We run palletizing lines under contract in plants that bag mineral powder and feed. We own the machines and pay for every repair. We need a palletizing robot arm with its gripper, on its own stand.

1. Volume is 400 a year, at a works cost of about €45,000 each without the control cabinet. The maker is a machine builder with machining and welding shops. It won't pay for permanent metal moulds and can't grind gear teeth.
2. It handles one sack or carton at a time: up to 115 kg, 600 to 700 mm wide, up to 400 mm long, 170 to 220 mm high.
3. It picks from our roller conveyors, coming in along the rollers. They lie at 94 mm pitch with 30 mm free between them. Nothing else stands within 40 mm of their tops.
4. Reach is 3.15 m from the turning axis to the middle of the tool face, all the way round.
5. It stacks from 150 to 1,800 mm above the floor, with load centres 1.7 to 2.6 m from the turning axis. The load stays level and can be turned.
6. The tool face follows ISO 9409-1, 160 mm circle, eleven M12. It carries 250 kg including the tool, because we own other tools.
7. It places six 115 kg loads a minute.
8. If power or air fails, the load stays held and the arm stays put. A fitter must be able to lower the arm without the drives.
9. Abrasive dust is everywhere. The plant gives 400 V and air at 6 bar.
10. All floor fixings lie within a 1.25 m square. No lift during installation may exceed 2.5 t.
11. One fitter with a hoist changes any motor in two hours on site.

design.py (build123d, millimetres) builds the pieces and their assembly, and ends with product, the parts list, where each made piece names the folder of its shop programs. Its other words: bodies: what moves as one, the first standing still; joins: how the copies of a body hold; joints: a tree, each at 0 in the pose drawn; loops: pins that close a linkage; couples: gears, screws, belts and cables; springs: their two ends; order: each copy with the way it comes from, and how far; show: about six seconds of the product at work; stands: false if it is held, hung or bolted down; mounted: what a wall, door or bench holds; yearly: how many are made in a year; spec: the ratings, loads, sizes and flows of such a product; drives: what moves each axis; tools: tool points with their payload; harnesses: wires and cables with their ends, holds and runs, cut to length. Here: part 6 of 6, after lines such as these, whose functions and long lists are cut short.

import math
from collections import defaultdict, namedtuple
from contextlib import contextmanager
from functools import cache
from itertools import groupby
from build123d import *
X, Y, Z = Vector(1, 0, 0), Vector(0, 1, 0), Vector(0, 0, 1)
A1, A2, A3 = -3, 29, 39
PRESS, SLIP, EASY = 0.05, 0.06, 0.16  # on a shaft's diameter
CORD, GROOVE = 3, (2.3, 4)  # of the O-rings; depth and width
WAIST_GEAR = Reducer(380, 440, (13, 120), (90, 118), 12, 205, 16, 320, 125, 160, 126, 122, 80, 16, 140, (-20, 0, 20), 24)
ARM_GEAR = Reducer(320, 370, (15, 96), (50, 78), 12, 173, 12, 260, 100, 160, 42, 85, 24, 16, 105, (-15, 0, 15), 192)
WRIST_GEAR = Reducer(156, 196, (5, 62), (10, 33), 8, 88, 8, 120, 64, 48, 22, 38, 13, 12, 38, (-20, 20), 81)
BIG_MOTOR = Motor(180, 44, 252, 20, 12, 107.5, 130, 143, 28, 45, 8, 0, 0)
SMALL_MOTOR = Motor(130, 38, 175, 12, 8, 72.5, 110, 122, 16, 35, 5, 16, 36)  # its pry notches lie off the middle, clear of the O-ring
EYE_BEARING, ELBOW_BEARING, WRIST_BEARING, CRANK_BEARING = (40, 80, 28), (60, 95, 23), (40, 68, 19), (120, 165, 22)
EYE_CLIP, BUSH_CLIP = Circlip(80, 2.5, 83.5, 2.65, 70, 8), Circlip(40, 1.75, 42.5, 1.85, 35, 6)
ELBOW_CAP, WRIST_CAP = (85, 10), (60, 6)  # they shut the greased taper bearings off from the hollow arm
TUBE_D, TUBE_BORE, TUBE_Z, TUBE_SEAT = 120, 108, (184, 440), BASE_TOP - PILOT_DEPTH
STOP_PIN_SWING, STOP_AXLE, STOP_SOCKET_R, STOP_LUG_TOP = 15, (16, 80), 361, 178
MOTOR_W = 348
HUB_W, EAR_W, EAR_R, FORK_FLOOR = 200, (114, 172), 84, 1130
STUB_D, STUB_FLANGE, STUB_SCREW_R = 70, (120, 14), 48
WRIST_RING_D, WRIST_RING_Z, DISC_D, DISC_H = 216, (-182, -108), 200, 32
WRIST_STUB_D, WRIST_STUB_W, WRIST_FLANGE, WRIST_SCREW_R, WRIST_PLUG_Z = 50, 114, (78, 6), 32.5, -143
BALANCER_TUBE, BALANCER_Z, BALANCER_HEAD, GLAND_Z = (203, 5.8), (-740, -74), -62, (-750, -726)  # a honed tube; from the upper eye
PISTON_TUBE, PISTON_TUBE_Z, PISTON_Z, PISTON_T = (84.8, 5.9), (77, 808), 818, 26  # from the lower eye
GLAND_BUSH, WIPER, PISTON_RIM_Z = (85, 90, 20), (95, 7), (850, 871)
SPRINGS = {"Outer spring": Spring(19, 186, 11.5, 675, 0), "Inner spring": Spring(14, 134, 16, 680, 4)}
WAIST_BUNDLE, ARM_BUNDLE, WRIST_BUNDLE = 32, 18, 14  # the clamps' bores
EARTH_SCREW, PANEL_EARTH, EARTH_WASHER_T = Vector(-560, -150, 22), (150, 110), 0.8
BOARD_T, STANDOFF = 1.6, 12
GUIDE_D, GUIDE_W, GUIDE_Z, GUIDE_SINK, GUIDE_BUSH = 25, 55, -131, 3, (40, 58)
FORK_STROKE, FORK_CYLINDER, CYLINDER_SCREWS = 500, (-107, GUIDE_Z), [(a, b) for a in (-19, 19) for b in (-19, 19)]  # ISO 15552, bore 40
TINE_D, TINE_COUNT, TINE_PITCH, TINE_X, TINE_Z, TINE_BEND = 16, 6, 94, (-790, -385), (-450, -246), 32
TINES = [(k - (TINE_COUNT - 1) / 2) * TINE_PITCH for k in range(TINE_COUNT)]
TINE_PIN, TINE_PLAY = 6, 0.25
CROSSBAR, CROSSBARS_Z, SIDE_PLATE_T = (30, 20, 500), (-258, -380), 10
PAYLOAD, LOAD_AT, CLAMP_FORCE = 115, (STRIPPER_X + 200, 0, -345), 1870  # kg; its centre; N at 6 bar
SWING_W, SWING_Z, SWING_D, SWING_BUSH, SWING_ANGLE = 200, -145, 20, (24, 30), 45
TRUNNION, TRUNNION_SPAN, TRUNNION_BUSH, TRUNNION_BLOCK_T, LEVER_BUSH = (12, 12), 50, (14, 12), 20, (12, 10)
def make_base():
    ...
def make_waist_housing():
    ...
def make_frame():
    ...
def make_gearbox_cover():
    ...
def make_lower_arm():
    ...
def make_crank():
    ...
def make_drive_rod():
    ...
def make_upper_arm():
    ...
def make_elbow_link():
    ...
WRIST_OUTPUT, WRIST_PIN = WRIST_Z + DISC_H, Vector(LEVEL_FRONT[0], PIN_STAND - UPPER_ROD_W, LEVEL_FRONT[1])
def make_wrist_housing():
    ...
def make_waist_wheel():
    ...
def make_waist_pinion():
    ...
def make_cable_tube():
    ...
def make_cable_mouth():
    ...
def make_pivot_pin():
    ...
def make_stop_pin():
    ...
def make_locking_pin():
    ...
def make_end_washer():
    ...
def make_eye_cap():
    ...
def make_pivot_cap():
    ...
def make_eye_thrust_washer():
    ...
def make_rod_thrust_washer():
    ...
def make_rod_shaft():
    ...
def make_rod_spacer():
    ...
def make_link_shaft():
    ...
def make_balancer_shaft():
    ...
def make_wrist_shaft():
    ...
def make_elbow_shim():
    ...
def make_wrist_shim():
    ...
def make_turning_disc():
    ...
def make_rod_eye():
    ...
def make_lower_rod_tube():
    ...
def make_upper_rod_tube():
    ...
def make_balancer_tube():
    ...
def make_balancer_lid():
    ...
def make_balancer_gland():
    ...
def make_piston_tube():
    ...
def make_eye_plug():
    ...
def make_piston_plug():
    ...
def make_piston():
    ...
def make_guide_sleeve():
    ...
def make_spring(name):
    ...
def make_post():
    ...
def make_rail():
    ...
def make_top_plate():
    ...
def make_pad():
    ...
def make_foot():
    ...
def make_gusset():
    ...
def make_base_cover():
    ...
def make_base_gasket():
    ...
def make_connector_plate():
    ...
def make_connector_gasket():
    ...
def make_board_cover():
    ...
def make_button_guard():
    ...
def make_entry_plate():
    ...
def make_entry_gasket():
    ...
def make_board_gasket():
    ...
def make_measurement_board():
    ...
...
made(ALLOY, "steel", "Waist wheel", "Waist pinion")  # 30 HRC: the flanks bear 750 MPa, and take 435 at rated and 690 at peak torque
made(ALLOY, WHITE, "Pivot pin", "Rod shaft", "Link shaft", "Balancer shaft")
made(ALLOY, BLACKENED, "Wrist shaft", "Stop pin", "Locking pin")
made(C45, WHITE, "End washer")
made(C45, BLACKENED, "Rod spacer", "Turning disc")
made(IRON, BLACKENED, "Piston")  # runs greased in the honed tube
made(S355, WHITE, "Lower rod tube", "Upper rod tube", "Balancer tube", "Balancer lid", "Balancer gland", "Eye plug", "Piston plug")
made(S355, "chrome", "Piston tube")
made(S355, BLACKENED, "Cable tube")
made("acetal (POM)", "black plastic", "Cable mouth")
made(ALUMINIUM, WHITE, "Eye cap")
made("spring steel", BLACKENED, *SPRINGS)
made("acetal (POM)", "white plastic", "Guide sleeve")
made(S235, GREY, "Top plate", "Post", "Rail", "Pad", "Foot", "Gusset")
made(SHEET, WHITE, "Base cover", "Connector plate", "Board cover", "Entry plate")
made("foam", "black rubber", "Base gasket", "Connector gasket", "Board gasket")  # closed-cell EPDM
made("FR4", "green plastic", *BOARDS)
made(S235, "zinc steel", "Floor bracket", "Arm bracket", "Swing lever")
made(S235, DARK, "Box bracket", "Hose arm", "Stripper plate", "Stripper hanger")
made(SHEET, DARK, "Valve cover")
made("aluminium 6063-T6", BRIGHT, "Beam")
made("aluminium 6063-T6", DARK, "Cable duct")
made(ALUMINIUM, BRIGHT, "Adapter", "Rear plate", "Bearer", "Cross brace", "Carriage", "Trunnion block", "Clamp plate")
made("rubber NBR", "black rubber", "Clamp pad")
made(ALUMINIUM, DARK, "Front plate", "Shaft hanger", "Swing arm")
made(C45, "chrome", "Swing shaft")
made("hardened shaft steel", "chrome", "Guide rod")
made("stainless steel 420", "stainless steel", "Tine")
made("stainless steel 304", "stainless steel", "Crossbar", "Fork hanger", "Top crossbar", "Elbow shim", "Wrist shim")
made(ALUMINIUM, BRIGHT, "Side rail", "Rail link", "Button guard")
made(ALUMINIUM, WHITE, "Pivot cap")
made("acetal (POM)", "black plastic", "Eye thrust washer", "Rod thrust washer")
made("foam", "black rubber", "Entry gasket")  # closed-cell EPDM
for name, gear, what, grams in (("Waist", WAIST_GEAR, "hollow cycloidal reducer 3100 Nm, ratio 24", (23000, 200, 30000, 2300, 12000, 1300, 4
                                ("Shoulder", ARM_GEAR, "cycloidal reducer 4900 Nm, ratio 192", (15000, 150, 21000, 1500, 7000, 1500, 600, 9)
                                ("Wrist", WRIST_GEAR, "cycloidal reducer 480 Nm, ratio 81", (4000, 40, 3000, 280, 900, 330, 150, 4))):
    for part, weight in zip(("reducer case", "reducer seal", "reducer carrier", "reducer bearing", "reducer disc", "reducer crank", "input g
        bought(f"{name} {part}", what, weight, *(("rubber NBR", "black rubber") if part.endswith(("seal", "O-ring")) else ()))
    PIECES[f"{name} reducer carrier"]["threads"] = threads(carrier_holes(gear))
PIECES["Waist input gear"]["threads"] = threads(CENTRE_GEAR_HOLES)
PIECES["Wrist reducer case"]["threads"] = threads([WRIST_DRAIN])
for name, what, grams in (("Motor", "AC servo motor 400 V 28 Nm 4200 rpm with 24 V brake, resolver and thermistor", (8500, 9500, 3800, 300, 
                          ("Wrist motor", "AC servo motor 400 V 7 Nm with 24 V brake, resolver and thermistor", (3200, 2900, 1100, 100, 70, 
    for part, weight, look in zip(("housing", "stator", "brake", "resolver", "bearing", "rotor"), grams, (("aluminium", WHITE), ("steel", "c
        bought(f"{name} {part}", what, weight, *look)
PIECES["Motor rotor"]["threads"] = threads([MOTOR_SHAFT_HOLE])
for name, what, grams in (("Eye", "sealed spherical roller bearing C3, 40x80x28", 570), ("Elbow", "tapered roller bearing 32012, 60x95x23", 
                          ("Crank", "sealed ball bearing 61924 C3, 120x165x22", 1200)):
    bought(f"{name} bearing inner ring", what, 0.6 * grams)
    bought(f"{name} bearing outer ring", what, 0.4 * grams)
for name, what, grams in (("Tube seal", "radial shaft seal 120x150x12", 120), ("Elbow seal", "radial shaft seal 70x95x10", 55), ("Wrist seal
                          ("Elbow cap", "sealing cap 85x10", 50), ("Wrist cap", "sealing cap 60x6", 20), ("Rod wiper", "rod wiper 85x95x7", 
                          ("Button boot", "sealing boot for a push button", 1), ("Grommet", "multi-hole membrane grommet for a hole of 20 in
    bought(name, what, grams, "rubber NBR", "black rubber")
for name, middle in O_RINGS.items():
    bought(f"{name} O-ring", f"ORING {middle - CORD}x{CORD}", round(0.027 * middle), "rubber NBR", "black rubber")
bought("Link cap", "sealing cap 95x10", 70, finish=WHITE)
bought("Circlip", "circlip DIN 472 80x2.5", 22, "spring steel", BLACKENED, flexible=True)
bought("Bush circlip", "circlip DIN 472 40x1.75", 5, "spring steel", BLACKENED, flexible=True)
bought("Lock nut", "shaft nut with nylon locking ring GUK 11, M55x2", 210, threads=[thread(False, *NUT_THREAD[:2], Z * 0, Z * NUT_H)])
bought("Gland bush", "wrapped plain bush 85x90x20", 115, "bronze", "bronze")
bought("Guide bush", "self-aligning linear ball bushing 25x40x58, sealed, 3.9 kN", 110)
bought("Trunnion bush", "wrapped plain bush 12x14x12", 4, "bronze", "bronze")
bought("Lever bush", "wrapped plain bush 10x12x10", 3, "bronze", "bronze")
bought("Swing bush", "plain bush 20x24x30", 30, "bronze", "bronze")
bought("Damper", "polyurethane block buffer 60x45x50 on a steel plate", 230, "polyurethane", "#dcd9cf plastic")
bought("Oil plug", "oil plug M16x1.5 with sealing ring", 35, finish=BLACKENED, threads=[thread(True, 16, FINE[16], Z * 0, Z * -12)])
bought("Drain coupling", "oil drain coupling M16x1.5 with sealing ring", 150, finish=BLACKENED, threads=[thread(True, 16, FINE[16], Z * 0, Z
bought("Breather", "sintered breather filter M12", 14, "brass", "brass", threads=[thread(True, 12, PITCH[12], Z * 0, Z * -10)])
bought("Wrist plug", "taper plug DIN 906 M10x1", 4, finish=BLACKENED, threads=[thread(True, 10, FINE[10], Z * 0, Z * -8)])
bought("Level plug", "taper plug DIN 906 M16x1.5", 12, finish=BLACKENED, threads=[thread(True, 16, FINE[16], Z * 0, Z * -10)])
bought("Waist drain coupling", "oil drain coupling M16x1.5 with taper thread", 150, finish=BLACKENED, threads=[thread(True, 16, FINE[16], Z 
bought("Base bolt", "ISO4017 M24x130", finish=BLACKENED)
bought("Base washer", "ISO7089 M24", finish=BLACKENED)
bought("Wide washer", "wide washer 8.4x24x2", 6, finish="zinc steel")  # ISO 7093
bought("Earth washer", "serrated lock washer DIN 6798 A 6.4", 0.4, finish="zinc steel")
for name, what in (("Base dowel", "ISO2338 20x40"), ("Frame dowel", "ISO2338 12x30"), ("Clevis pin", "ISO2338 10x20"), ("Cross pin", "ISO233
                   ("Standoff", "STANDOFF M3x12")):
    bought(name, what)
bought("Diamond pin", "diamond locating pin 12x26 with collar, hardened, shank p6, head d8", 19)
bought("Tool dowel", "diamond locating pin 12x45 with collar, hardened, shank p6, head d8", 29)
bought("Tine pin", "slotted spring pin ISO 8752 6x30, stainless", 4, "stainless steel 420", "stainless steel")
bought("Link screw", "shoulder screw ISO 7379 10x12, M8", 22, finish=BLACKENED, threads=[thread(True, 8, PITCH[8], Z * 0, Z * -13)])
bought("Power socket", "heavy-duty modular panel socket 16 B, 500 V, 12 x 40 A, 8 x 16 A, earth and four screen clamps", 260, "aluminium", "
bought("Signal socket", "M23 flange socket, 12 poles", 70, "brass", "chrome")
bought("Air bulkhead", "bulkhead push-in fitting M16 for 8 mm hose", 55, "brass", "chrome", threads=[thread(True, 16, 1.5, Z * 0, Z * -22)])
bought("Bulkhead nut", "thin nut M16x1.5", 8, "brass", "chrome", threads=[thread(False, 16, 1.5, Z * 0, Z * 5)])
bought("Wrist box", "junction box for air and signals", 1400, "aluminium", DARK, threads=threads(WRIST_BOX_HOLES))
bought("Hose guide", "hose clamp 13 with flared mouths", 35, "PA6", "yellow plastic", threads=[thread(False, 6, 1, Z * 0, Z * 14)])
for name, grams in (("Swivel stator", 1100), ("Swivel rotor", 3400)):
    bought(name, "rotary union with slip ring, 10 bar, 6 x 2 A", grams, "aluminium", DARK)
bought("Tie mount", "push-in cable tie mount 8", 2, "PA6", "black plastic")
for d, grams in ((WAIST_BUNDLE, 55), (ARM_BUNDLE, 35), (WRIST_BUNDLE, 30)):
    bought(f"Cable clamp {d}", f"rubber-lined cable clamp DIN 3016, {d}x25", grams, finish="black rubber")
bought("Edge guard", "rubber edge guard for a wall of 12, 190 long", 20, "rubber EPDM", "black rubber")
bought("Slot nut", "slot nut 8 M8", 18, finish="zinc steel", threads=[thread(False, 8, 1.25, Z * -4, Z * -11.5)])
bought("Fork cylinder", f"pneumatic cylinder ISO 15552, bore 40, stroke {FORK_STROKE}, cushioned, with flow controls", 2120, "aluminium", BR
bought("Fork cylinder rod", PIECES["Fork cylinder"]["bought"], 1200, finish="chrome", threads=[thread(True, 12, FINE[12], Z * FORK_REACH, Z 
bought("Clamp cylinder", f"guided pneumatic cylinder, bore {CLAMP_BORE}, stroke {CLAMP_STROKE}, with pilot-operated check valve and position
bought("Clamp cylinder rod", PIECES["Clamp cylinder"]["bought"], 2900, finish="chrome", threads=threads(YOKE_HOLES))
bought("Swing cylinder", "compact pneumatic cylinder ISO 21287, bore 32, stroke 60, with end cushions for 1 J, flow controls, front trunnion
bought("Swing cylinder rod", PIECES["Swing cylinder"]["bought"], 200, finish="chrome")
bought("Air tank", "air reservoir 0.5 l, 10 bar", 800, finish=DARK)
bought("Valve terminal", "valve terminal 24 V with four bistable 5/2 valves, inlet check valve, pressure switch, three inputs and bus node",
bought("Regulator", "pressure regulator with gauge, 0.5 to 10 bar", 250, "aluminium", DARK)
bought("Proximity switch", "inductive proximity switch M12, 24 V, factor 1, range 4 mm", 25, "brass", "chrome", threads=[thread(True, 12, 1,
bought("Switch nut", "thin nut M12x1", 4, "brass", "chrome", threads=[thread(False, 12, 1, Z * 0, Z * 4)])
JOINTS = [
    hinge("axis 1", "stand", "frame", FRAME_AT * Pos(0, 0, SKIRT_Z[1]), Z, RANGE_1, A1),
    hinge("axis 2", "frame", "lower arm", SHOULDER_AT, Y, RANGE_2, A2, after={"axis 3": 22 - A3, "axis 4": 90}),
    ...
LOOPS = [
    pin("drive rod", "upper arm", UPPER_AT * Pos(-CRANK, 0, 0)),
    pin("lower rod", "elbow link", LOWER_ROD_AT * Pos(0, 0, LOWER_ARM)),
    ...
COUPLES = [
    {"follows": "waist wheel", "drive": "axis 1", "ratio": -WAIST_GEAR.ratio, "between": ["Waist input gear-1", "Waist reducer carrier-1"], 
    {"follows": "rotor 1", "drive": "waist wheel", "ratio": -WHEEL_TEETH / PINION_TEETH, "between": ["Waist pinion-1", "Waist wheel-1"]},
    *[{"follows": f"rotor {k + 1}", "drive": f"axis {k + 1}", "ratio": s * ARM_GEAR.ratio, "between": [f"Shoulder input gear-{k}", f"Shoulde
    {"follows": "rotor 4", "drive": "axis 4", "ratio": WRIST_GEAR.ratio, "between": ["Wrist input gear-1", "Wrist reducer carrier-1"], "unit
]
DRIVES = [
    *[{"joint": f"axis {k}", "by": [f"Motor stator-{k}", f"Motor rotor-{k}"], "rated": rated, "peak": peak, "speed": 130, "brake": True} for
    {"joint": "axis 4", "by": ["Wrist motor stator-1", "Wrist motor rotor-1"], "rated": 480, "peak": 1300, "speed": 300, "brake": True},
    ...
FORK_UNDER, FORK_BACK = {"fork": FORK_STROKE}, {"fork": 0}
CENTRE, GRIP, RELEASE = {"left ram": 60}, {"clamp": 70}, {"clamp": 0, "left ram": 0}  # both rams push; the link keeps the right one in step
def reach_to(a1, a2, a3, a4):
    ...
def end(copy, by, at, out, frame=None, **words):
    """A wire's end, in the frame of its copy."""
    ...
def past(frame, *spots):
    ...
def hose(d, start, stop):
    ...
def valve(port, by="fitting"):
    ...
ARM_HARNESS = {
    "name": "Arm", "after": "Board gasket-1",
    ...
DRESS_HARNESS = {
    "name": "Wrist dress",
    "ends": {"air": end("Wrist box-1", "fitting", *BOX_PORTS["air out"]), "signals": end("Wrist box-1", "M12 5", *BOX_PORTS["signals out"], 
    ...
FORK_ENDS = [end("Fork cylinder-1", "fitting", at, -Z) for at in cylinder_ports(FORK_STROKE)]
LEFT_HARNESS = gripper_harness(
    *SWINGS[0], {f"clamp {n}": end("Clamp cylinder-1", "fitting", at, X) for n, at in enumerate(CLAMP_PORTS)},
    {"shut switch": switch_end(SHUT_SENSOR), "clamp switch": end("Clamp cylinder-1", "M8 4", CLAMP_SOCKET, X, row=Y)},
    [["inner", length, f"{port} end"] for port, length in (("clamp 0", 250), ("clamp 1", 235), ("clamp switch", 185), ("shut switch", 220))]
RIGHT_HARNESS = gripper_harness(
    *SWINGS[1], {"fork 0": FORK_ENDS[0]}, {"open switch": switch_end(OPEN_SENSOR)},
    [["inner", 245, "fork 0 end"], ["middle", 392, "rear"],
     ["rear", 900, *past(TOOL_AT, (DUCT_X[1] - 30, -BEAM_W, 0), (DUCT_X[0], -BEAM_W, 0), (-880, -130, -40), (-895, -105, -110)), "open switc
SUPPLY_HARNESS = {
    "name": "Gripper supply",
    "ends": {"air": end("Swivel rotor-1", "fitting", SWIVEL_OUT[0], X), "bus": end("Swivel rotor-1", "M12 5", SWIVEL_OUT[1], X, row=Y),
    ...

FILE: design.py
AIR_HOSES = [
    {"name": "Fork hose", "ends": {"cylinder": FORK_ENDS[1], "valves": valve("fork 1")}, "runs": [["cylinder", 130, "valves"]], "cables": [hose(6, "cylinder", "valves")]},
    {"name": "Regulator hose", "ends": {"regulator": end("Regulator-1", "fitting", REGULATOR_PORTS[1], -X), "valves": valve("air")},
     "runs": [["regulator", 180, *past(TOOL_AT, (615, -35, 17)), "valves"]], "cables": [hose(8, "regulator", "valves")]},
    {"name": "Tank hose", "ends": {"tank": end("Air tank-1", "fitting", TANK_PORT, Z), "valves": valve("tank")},
     "runs": [["tank", 335, *past(TOOL_AT, (510, -150, 30)), "valves"]], "cables": [hose(8, "tank", "valves")]}]


def placed(name, piece):
    return [place * piece for place in PLACES[name]]


if __name__ == "__main__":
    assembly = Compound(children=[
        *placed("Base", make_base()),  # Base
        *placed("Waist housing", make_waist_housing()),  # Waist housing
        *placed("Frame", make_frame()),  # Frame
        *placed("Gearbox cover", make_gearbox_cover()),  # Gearbox cover
        *placed("Lower arm", make_lower_arm()),  # Lower arm
        *placed("Crank", make_crank()),  # Crank
        *placed("Drive rod", make_drive_rod()),  # Drive rod
        *placed("Upper arm", make_upper_arm()),  # Upper arm
        *placed("Elbow link", make_elbow_link()),  # Elbow link
        *placed("Wrist housing", make_wrist_housing()),  # Wrist housing
        *placed("Rod eye", make_rod_eye()),  # Rod eye
        *placed("Waist wheel", make_waist_wheel()),  # Waist wheel
        *placed("Waist pinion", make_waist_pinion()),  # Waist pinion
        *placed("Pivot pin", make_pivot_pin()),  # Pivot pin
        *placed("Rod shaft", make_rod_shaft()),  # Rod shaft
        *placed("Link shaft", make_link_shaft()),  # Link shaft
        *placed("Balancer shaft", make_balancer_shaft()),  # Balancer shaft
        *placed("Wrist shaft", make_wrist_shaft()),  # Wrist shaft
        *placed("Stop pin", make_stop_pin()),  # Stop pin
        *placed("Locking pin", make_locking_pin()),  # Locking pin
        *placed("End washer", make_end_washer()),  # End washer
        *placed("Rod spacer", make_rod_spacer()),  # Rod spacer
        *placed("Turning disc", make_turning_disc()),  # Turning disc
        *placed("Piston", make_piston()),  # Piston
        *placed("Lower rod tube", make_lower_rod_tube()),  # Lower rod tube
        *placed("Upper rod tube", make_upper_rod_tube()),  # Upper rod tube
        *placed("Balancer tube", make_balancer_tube()),  # Balancer tube
        *placed("Balancer lid", make_balancer_lid()),  # Balancer lid
        *placed("Balancer gland", make_balancer_gland()),  # Balancer gland
        *placed("Piston tube", make_piston_tube()),  # Piston tube
        *placed("Eye plug", make_eye_plug()),  # Eye plug
        *placed("Piston plug", make_piston_plug()),  # Piston plug
        *placed("Cable tube", make_cable_tube()),  # Cable tube
        *placed("Cable mouth", make_cable_mouth()),  # Cable mouth
        *placed("Eye cap", make_eye_cap()),  # Eye cap
        *placed("Outer spring", make_spring("Outer spring")),  # Outer spring
        *placed("Guide sleeve", make_guide_sleeve()),  # Guide sleeve
        *placed("Inner spring", make_spring("Inner spring")),  # Inner spring
        *placed("Top plate", make_top_plate()),  # Top plate
        *placed("Post", make_post()),  # Post
        *placed("Rail", make_rail()),  # Rail
        *placed("Pad", make_pad()),  # Pad
        *placed("Foot", make_foot()),  # Foot
        *placed("Gusset", make_gusset()),  # Gusset
        *placed("Base cover", make_base_cover()),  # Base cover
        *placed("Connector plate", make_connector_plate()),  # Connector plate
        *placed("Board cover", make_board_cover()),  # Board cover
        *placed("Entry plate", make_entry_plate()),  # Entry plate
        *placed("Base gasket", make_base_gasket()),  # Base gasket
        *placed("Connector gasket", make_connector_gasket()),  # Connector gasket
        *placed("Board gasket", make_board_gasket()),  # Board gasket
        *placed("Entry gasket", make_entry_gasket()),  # Entry gasket
        *placed("Measurement board", make_measurement_board()),  # Measurement board
        *placed("Brake board", make_brake_board()),  # Brake board
        *placed("Floor bracket", make_floor_bracket()),  # Floor bracket
        *placed("Arm bracket", make_arm_bracket()),  # Arm bracket
        *placed("Swing lever", make_swing_lever()),  # Swing lever
        *placed("Box bracket", make_box_bracket()),  # Box bracket
        *placed("Hose arm", make_hose_arm()),  # Hose arm
        *placed("Clamp plate", make_clamp_plate()),  # Clamp plate
        *placed("Clamp pad", make_clamp_pad()),  # Clamp pad
        *placed("Stripper plate", make_stripper_plate()),  # Stripper plate
        *placed("Stripper hanger", make_stripper_hanger()),  # Stripper hanger
        *placed("Valve cover", make_valve_cover()),  # Valve cover
        *placed("Beam", make_beam()),  # Beam
        *placed("Trunnion block", make_trunnion_block()),  # Trunnion block
        *placed("Cable duct", make_cable_duct()),  # Cable duct
        *placed("Adapter", make_adapter()),  # Adapter
        *placed("Rear plate", make_rear_plate()),  # Rear plate
        *placed("Bearer", make_bearer()),  # Bearer
        *placed("Cross brace", make_cross_brace()),  # Cross brace
        *placed("Carriage", make_carriage()),  # Carriage
        *placed("Front plate", make_front_plate()),  # Front plate
        *placed("Shaft hanger", make_shaft_hanger()),  # Shaft hanger
        *placed("Swing arm", make_swing_arm()),  # Swing arm
        *placed("Guide rod", make_guide_rod()),  # Guide rod
        *placed("Swing shaft", make_swing_shaft()),  # Swing shaft
        *placed("Tine", make_tine()),  # Tine
        *placed("Crossbar", make_crossbar()),  # Crossbar
        *placed("Fork hanger", make_fork_hanger()),  # Fork hanger
        *placed("Side rail", make_side_rail()),  # Side rail
        *placed("Top crossbar", make_top_crossbar()),  # Top crossbar
        *placed("Rail link", make_rail_link()),  # Rail link
        *placed("Button guard", make_button_guard()),  # Button guard
        *placed("Pivot cap", make_pivot_cap()),  # Pivot cap
        *placed("Eye thrust washer", make_eye_thrust_washer()),  # Eye thrust washer
        *placed("Rod thrust washer", make_rod_thrust_washer()),  # Rod thrust washer
        *placed("Waist reducer case", make_reducer_case(WAIST_GEAR)),  # Waist reducer case
        *placed("Waist reducer seal", make_reducer_seal(WAIST_GEAR)),  # Waist reducer seal
        *placed("Waist reducer carrier", make_reducer_carrier(WAIST_GEAR)),  # Waist reducer carrier
        *placed("Waist reducer bearing", make_reducer_bearing(WAIST_GEAR)),  # Waist reducer bearing
        *placed("Waist reducer disc", make_reducer_disc(WAIST_GEAR)),  # Waist reducer disc
        *placed("Waist reducer crank", make_reducer_crank(WAIST_GEAR)),  # Waist reducer crank
        *placed("Waist input gear", make_centre_gear()),  # Waist input gear
        *placed("Waist reducer O-ring", make_o_ring(WAIST_GEAR.body - GROOVE[0])),  # Waist reducer O-ring
        *placed("Shoulder reducer case", make_reducer_case(ARM_GEAR)),  # Shoulder reducer case
        *placed("Shoulder reducer seal", make_reducer_seal(ARM_GEAR)),  # Shoulder reducer seal
        *placed("Shoulder reducer carrier", make_reducer_carrier(ARM_GEAR)),  # Shoulder reducer carrier
        *placed("Shoulder reducer bearing", make_reducer_bearing(ARM_GEAR)),  # Shoulder reducer bearing
        *placed("Shoulder reducer disc", make_reducer_disc(ARM_GEAR)),  # Shoulder reducer disc
        *placed("Shoulder reducer crank", make_reducer_crank(ARM_GEAR)),  # Shoulder reducer crank
        *placed("Shoulder input gear", make_input_gear(ARM_GEAR, BIG_MOTOR, MOTOR_W - HUB_W - 6)),  # Shoulder input gear
        *placed("Shoulder reducer O-ring", make_o_ring(ARM_GEAR.body - GROOVE[0])),  # Shoulder reducer O-ring
        *placed("Wrist reducer case", make_reducer_case(WRIST_GEAR)),  # Wrist reducer case
        *placed("Wrist reducer seal", make_reducer_seal(WRIST_GEAR)),  # Wrist reducer seal
        *placed("Wrist reducer carrier", make_reducer_carrier(WRIST_GEAR)),  # Wrist reducer carrier
        *placed("Wrist reducer bearing", make_reducer_bearing(WRIST_GEAR)),  # Wrist reducer bearing
        *placed("Wrist reducer disc", make_reducer_disc(WRIST_GEAR)),  # Wrist reducer disc
        *placed("Wrist reducer crank", make_reducer_crank(WRIST_GEAR)),  # Wrist reducer crank
        *placed("Wrist input gear", make_input_gear(WRIST_GEAR, SMALL_MOTOR, WRIST_RING_Z[1] - WRIST_OUTPUT - 6)),  # Wrist input gear
        *placed("Wrist reducer O-ring", make_o_ring(WRIST_GEAR.body - GROOVE[0])),  # Wrist reducer O-ring
        *placed("Motor housing", make_motor_housing(BIG_MOTOR)),  # Motor housing
        *placed("Motor stator", make_motor_stator(BIG_MOTOR)),  # Motor stator
        *placed("Motor brake", make_motor_brake(BIG_MOTOR)),  # Motor brake
        *placed("Motor resolver", make_motor_resolver(BIG_MOTOR)),  # Motor resolver
        *placed("Motor bearing", make_motor_bearing(BIG_MOTOR)),  # Motor bearing
        *placed("Motor rotor", make_motor_rotor(BIG_MOTOR)),  # Motor rotor
        *placed("Wrist motor housing", make_motor_housing(SMALL_MOTOR)),  # Wrist motor housing
        *placed("Wrist motor stator", make_motor_stator(SMALL_MOTOR)),  # Wrist motor stator
        *placed("Wrist motor brake", make_motor_brake(SMALL_MOTOR)),  # Wrist motor brake
        *placed("Wrist motor resolver", make_motor_resolver(SMALL_MOTOR)),  # Wrist motor resolver
        *placed("Wrist motor bearing", make_motor_bearing(SMALL_MOTOR)),  # Wrist motor bearing
        *placed("Wrist motor rotor", make_motor_rotor(SMALL_MOTOR)),  # Wrist motor rotor
        *placed("Eye bearing inner ring", make_inner_ring(EYE_BEARING)),  # Eye bearing inner ring
        *placed("Eye bearing outer ring", make_outer_ring(EYE_BEARING)),  # Eye bearing outer ring
        *placed("Elbow bearing inner ring", make_inner_ring(ELBOW_BEARING, taper=True)),  # Elbow bearing inner ring
        *placed("Elbow bearing outer ring", make_outer_ring(ELBOW_BEARING, taper=True)),  # Elbow bearing outer ring
        *placed("Wrist bearing inner ring", make_inner_ring(WRIST_BEARING, taper=True)),  # Wrist bearing inner ring
        *placed("Wrist bearing outer ring", make_outer_ring(WRIST_BEARING, taper=True)),  # Wrist bearing outer ring
        *placed("Crank bearing inner ring", make_inner_ring(CRANK_BEARING)),  # Crank bearing inner ring
        *placed("Crank bearing outer ring", make_outer_ring(CRANK_BEARING)),  # Crank bearing outer ring
        *placed("Tube seal", make_lip_seal(TUBE_D, 150, 12)),  # Tube seal
        *placed("Elbow seal", make_lip_seal(STUB_D, ELBOW_BEARING[1], 10)),  # Elbow seal
        *placed("Wrist seal", make_lip_seal(WRIST_STUB_D, WRIST_BEARING[1], 8)),  # Wrist seal
        *placed("Rod wiper", make_lip_seal(PISTON_TUBE[0], *WIPER)),  # Rod wiper
        *placed("Button boot", make_button_boot()),  # Button boot
        *placed("Grommet", make_grommet()),  # Grommet
        *placed("Waist O-ring", make_o_ring(O_RINGS["Waist"])),  # Waist O-ring
        *placed("Cover O-ring", make_o_ring(O_RINGS["Cover"])),  # Cover O-ring
        *placed("Inner O-ring", make_o_ring(O_RINGS["Inner"])),  # Inner O-ring
        *placed("Outer O-ring", make_o_ring(O_RINGS["Outer"])),  # Outer O-ring
        *placed("Motor O-ring", make_o_ring(O_RINGS["Motor"])),  # Motor O-ring
        *placed("Wrist motor O-ring", make_o_ring(O_RINGS["Wrist motor"])),  # Wrist motor O-ring
        *placed("Link cap", make_sealing_cap(ELBOW_BEARING[1], 10)),  # Link cap
        *placed("Elbow cap", make_sealing_cap(*ELBOW_CAP)),  # Elbow cap
        *placed("Wrist cap", make_sealing_cap(*WRIST_CAP)),  # Wrist cap
        *placed("Circlip", make_circlip(EYE_CLIP)),  # Circlip
        *placed("Bush circlip", make_circlip(BUSH_CLIP)),  # Bush circlip
        *placed("Lock nut", make_lock_nut()),  # Lock nut
        *placed("Elbow shim", make_elbow_shim()),  # Elbow shim
        *placed("Wrist shim", make_wrist_shim()),  # Wrist shim
        *placed("Gland bush", make_ring(*GLAND_BUSH)),  # Gland bush
        *placed("Guide bush", make_ring(GUIDE_D + SLIP, *GUIDE_BUSH)),  # Guide bush
        *placed("Swing bush", make_ring(SWING_D + SLIP, *SWING_BUSH)),  # Swing bush
        *placed("Trunnion bush", make_ring(TRUNNION[0] + SLIP, *TRUNNION_BUSH)),  # Trunnion bush
        *placed("Lever bush", make_ring(10 + SLIP, *LEVER_BUSH)),  # Lever bush

        *placed("Damper", make_damper()),  # Damper
        *placed("Oil plug", make_oil_plug()),  # Oil plug
        *placed("Drain coupling", make_drain_coupling()),  # Drain coupling
        *placed("Breather", make_breather()),  # Breather
        *placed("Wrist plug", make_taper_plug(10, 8)),  # Wrist plug
        *placed("Level plug", make_taper_plug(16, 10)),  # Level plug
        *placed("Waist drain coupling", make_drain_coupling()),  # Waist drain coupling
        *placed("Base bolt", make_base_bolt()),  # Base bolt
        *placed("Base washer", make_ring(25, 44, 4)),  # Base washer
        *placed("Wide washer", make_ring(8.4, 24, 2)),  # Wide washer
        *placed("Earth washer", make_ring(6.4, 11, EARTH_WASHER_T)),  # Earth washer
        *placed("Base dowel", make_dowel(20, 40)),  # Base dowel
        *placed("Frame dowel", make_dowel(12, 30)),  # Frame dowel
        *placed("Diamond pin", make_diamond_pin(12, 26)),  # Diamond pin
        *placed("Tool dowel", make_diamond_pin(12, 45)),  # Tool dowel
        *placed("Clevis pin", make_dowel(10, 20)),  # Clevis pin
        *placed("Cross pin", make_dowel(CROSS_PIN, 32)),  # Cross pin
        *placed("Tine pin", make_spring_pin(TINE_PIN, CROSSBAR[0])),  # Tine pin
        *placed("Link screw", make_link_screw()),  # Link screw
        *placed("Stop axle", make_dowel(*STOP_AXLE)),  # Stop axle
        *placed("Standoff", make_ring(3, 4.2, STANDOFF)),  # Standoff
        *placed("Power socket", make_power_socket()),  # Power socket
        *placed("Signal socket", make_signal_socket()),  # Signal socket
        *placed("Air bulkhead", make_air_bulkhead()),  # Air bulkhead
        *placed("Bulkhead nut", make_nut(16, 22, 5)),  # Bulkhead nut
        *placed("Wrist box", make_wrist_box()),  # Wrist box
        *placed("Hose guide", make_hose_guide()),  # Hose guide
        *placed("Swivel stator", make_swivel_stator()),  # Swivel stator
        *placed("Swivel rotor", make_swivel_rotor()),  # Swivel rotor
        *placed("Tie mount", make_tie_mount()),  # Tie mount
        *placed("Cable clamp 32", make_cable_clamp(WAIST_BUNDLE)),  # Cable clamp 32
        *placed("Cable clamp 18", make_cable_clamp(ARM_BUNDLE)),  # Cable clamp 18
        *placed("Cable clamp 14", make_cable_clamp(WRIST_BUNDLE)),  # Cable clamp 14
        *placed("Edge guard", make_edge_guard()),  # Edge guard
        *placed("Slot nut", make_slot_nut()),  # Slot nut
        *placed("Fork cylinder", make_cylinder(FORK_STROKE)),  # Fork cylinder
        *placed("Fork cylinder rod", make_cylinder_rod(FORK_STROKE, FORK_REACH)),  # Fork cylinder rod
        *placed("Clamp cylinder", make_clamp_cylinder()),  # Clamp cylinder
        *placed("Clamp cylinder rod", make_clamp_cylinder_rod()),  # Clamp cylinder rod
        *placed("Swing cylinder", make_swing_cylinder()),  # Swing cylinder
        *placed("Swing cylinder rod", make_swing_cylinder_rod()),  # Swing cylinder rod
        *placed("Air tank", make_air_tank()),  # Air tank
        *placed("Valve terminal", make_valve_terminal()),  # Valve terminal
        *placed("Regulator", make_regulator()),  # Regulator
        *placed("Proximity switch", make_dowel(12, 50)),  # Proximity switch
        *placed("Switch nut", make_nut(12, 17, 4)),  # Switch nut
        *placed("Button screw M6x12", make_button_screw(6, 12)),  # Button screw M6x12
        *placed("Button screw M6x16", make_button_screw(6, 16)),  # Button screw M6x16
        *placed("Button screw M8x20", make_button_screw(8, 20)),  # Button screw M8x20
        *placed("Button screw M10x25", make_button_screw(10, 25)),  # Button screw M10x25
        *placed("Cap screw M3x6", make_cap_screw(3, 6)),  # Cap screw M3x6
        *placed("Cap screw M4x8", make_cap_screw(4, 8)),  # Cap screw M4x8
        *placed("Cap screw M6x12", make_cap_screw(6, 12)),  # Cap screw M6x12
        *placed("Cap screw M6x16", make_cap_screw(6, 16)),  # Cap screw M6x16
        *placed("Cap screw M6x20", make_cap_screw(6, 20)),  # Cap screw M6x20
        *placed("Cap screw M6x25", make_cap_screw(6, 25)),  # Cap screw M6x25
        *placed("Cap screw M6x30", make_cap_screw(6, 30)),  # Cap screw M6x30
        *placed("Cap screw M6x35", make_cap_screw(6, 35)),  # Cap screw M6x35
        *placed("Cap screw M8x12", make_cap_screw(8, 12)),  # Cap screw M8x12
        *placed("Cap screw M8x16", make_cap_screw(8, 16)),  # Cap screw M8x16
        *placed("Cap screw M8x20", make_cap_screw(8, 20)),  # Cap screw M8x20
        *placed("Cap screw M8x25", make_cap_screw(8, 25)),  # Cap screw M8x25
        *placed("Cap screw M8x35", make_cap_screw(8, 35)),  # Cap screw M8x35
        *placed("Cap screw M8x40", make_cap_screw(8, 40)),  # Cap screw M8x40
        *placed("Cap screw M8x60", make_cap_screw(8, 60)),  # Cap screw M8x60
        *placed("Cap screw M8x80", make_cap_screw(8, 80)),  # Cap screw M8x80
        *placed("Cap screw M10x25", make_cap_screw(10, 25)),  # Cap screw M10x25
        *placed("Cap screw M10x30", make_cap_screw(10, 30)),  # Cap screw M10x30
        *placed("Cap screw M10x35", make_cap_screw(10, 35)),  # Cap screw M10x35
        *placed("Cap screw M10x55", make_cap_screw(10, 55)),  # Cap screw M10x55
        *placed("Cap screw M12x30", make_cap_screw(12, 30)),  # Cap screw M12x30
        *placed("Cap screw M12x35", make_cap_screw(12, 35)),  # Cap screw M12x35
        *placed("Cap screw M12x40", make_cap_screw(12, 40)),  # Cap screw M12x40
        *placed("Cap screw M12x45", make_cap_screw(12, 45)),  # Cap screw M12x45
        *placed("Cap screw M12x50", make_cap_screw(12, 50)),  # Cap screw M12x50
        *placed("Cap screw M12x55", make_cap_screw(12, 55)),  # Cap screw M12x55
        *placed("Cap screw M16x50", make_cap_screw(16, 50)),  # Cap screw M16x50
        *placed("Cap screw M16x70", make_cap_screw(16, 70)),  # Cap screw M16x70
        *placed("Cap screw M16x75", make_cap_screw(16, 75)),  # Cap screw M16x75
        *placed("Cap screw M16x130", make_cap_screw(16, 130)),  # Cap screw M16x130
        *placed("Set screw M8x8", make_set_screw(8, 8)),  # Set screw M8x8
        *placed("Sunk screw M10x25", make_sunk_screw(25)),  # Sunk screw M10x25
        *placed("Sunk screw M10x30", make_sunk_screw(30)),  # Sunk screw M10x30
        *placed("Sunk screw M10x40", make_sunk_screw(40)),  # Sunk screw M10x40
    ])

product = {
    "name": "Palletizing robot with gripper",
    "yearly": 400,
    "pieces": PIECES,
    "bodies": dict(BODIES),
    "joins": JOINS,
    "joints": JOINTS,
    "loops": LOOPS,
    "couples": COUPLES,
    "drives": DRIVES,
    "springs": [{"copy": f"{name}-1", "from": ["balancer", point(BALANCER_AT, 0, 0, GLAND_Z[1] + spring.step)], "to": ["piston", point(PISTON_AT, 0, 0, PISTON_RIM_Z[0] - spring.step)]}
                for name, spring in SPRINGS.items()],
    # The load lies on the closed fork, against the stripper. The arm takes 250 kg with the gripper; above 180 kg the controller slows it.
    "tools": [{"on": "Adapter-1", "at": point(TOOL_AT, *LOAD_AT), "payload_kg": PAYLOAD}],
    "order": ORDER,
    "harnesses": [ARM_HARNESS, DRESS_HARNESS, LEFT_HARNESS, RIGHT_HARNESS, SUPPLY_HARNESS, *AIR_HOSES],
    "show": [{"move": reach_to(-20, 45, 48, 180), "seconds": 1}, {"move": FORK_UNDER, "seconds": 0.9}, {"move": CENTRE, "seconds": 0.4}, {"move": GRIP, "seconds": 0.3},
             {"move": reach_to(20, -5, 5, 180), "seconds": 1}, {"move": reach_to(80, 35, 30, 100), "seconds": 1.1},
             {"move": RELEASE, "seconds": 0.4}, {"move": FORK_BACK, "seconds": 0.9}, {"move": reach_to(A1, A2, A3, 0), "seconds": 1.3}],
    "stands": False,
    "mounted": [f"Foot-{k}" for k in range(1, 5)],
    "spec": {"grams": 2200000,  # 1650 kg of arm, with the pedestal and the gripper
             "loads": [{"on": "Tine-1", "newtons": round((9.81 * PAYLOAD + CLAMP_FORCE) / TINE_COUNT), "way": [0, 0, -1], "at": point(TOOL_AT, LOAD_AT[0] - FORK_STROKE, TINES[0], TINE_Z[0])}]},
}
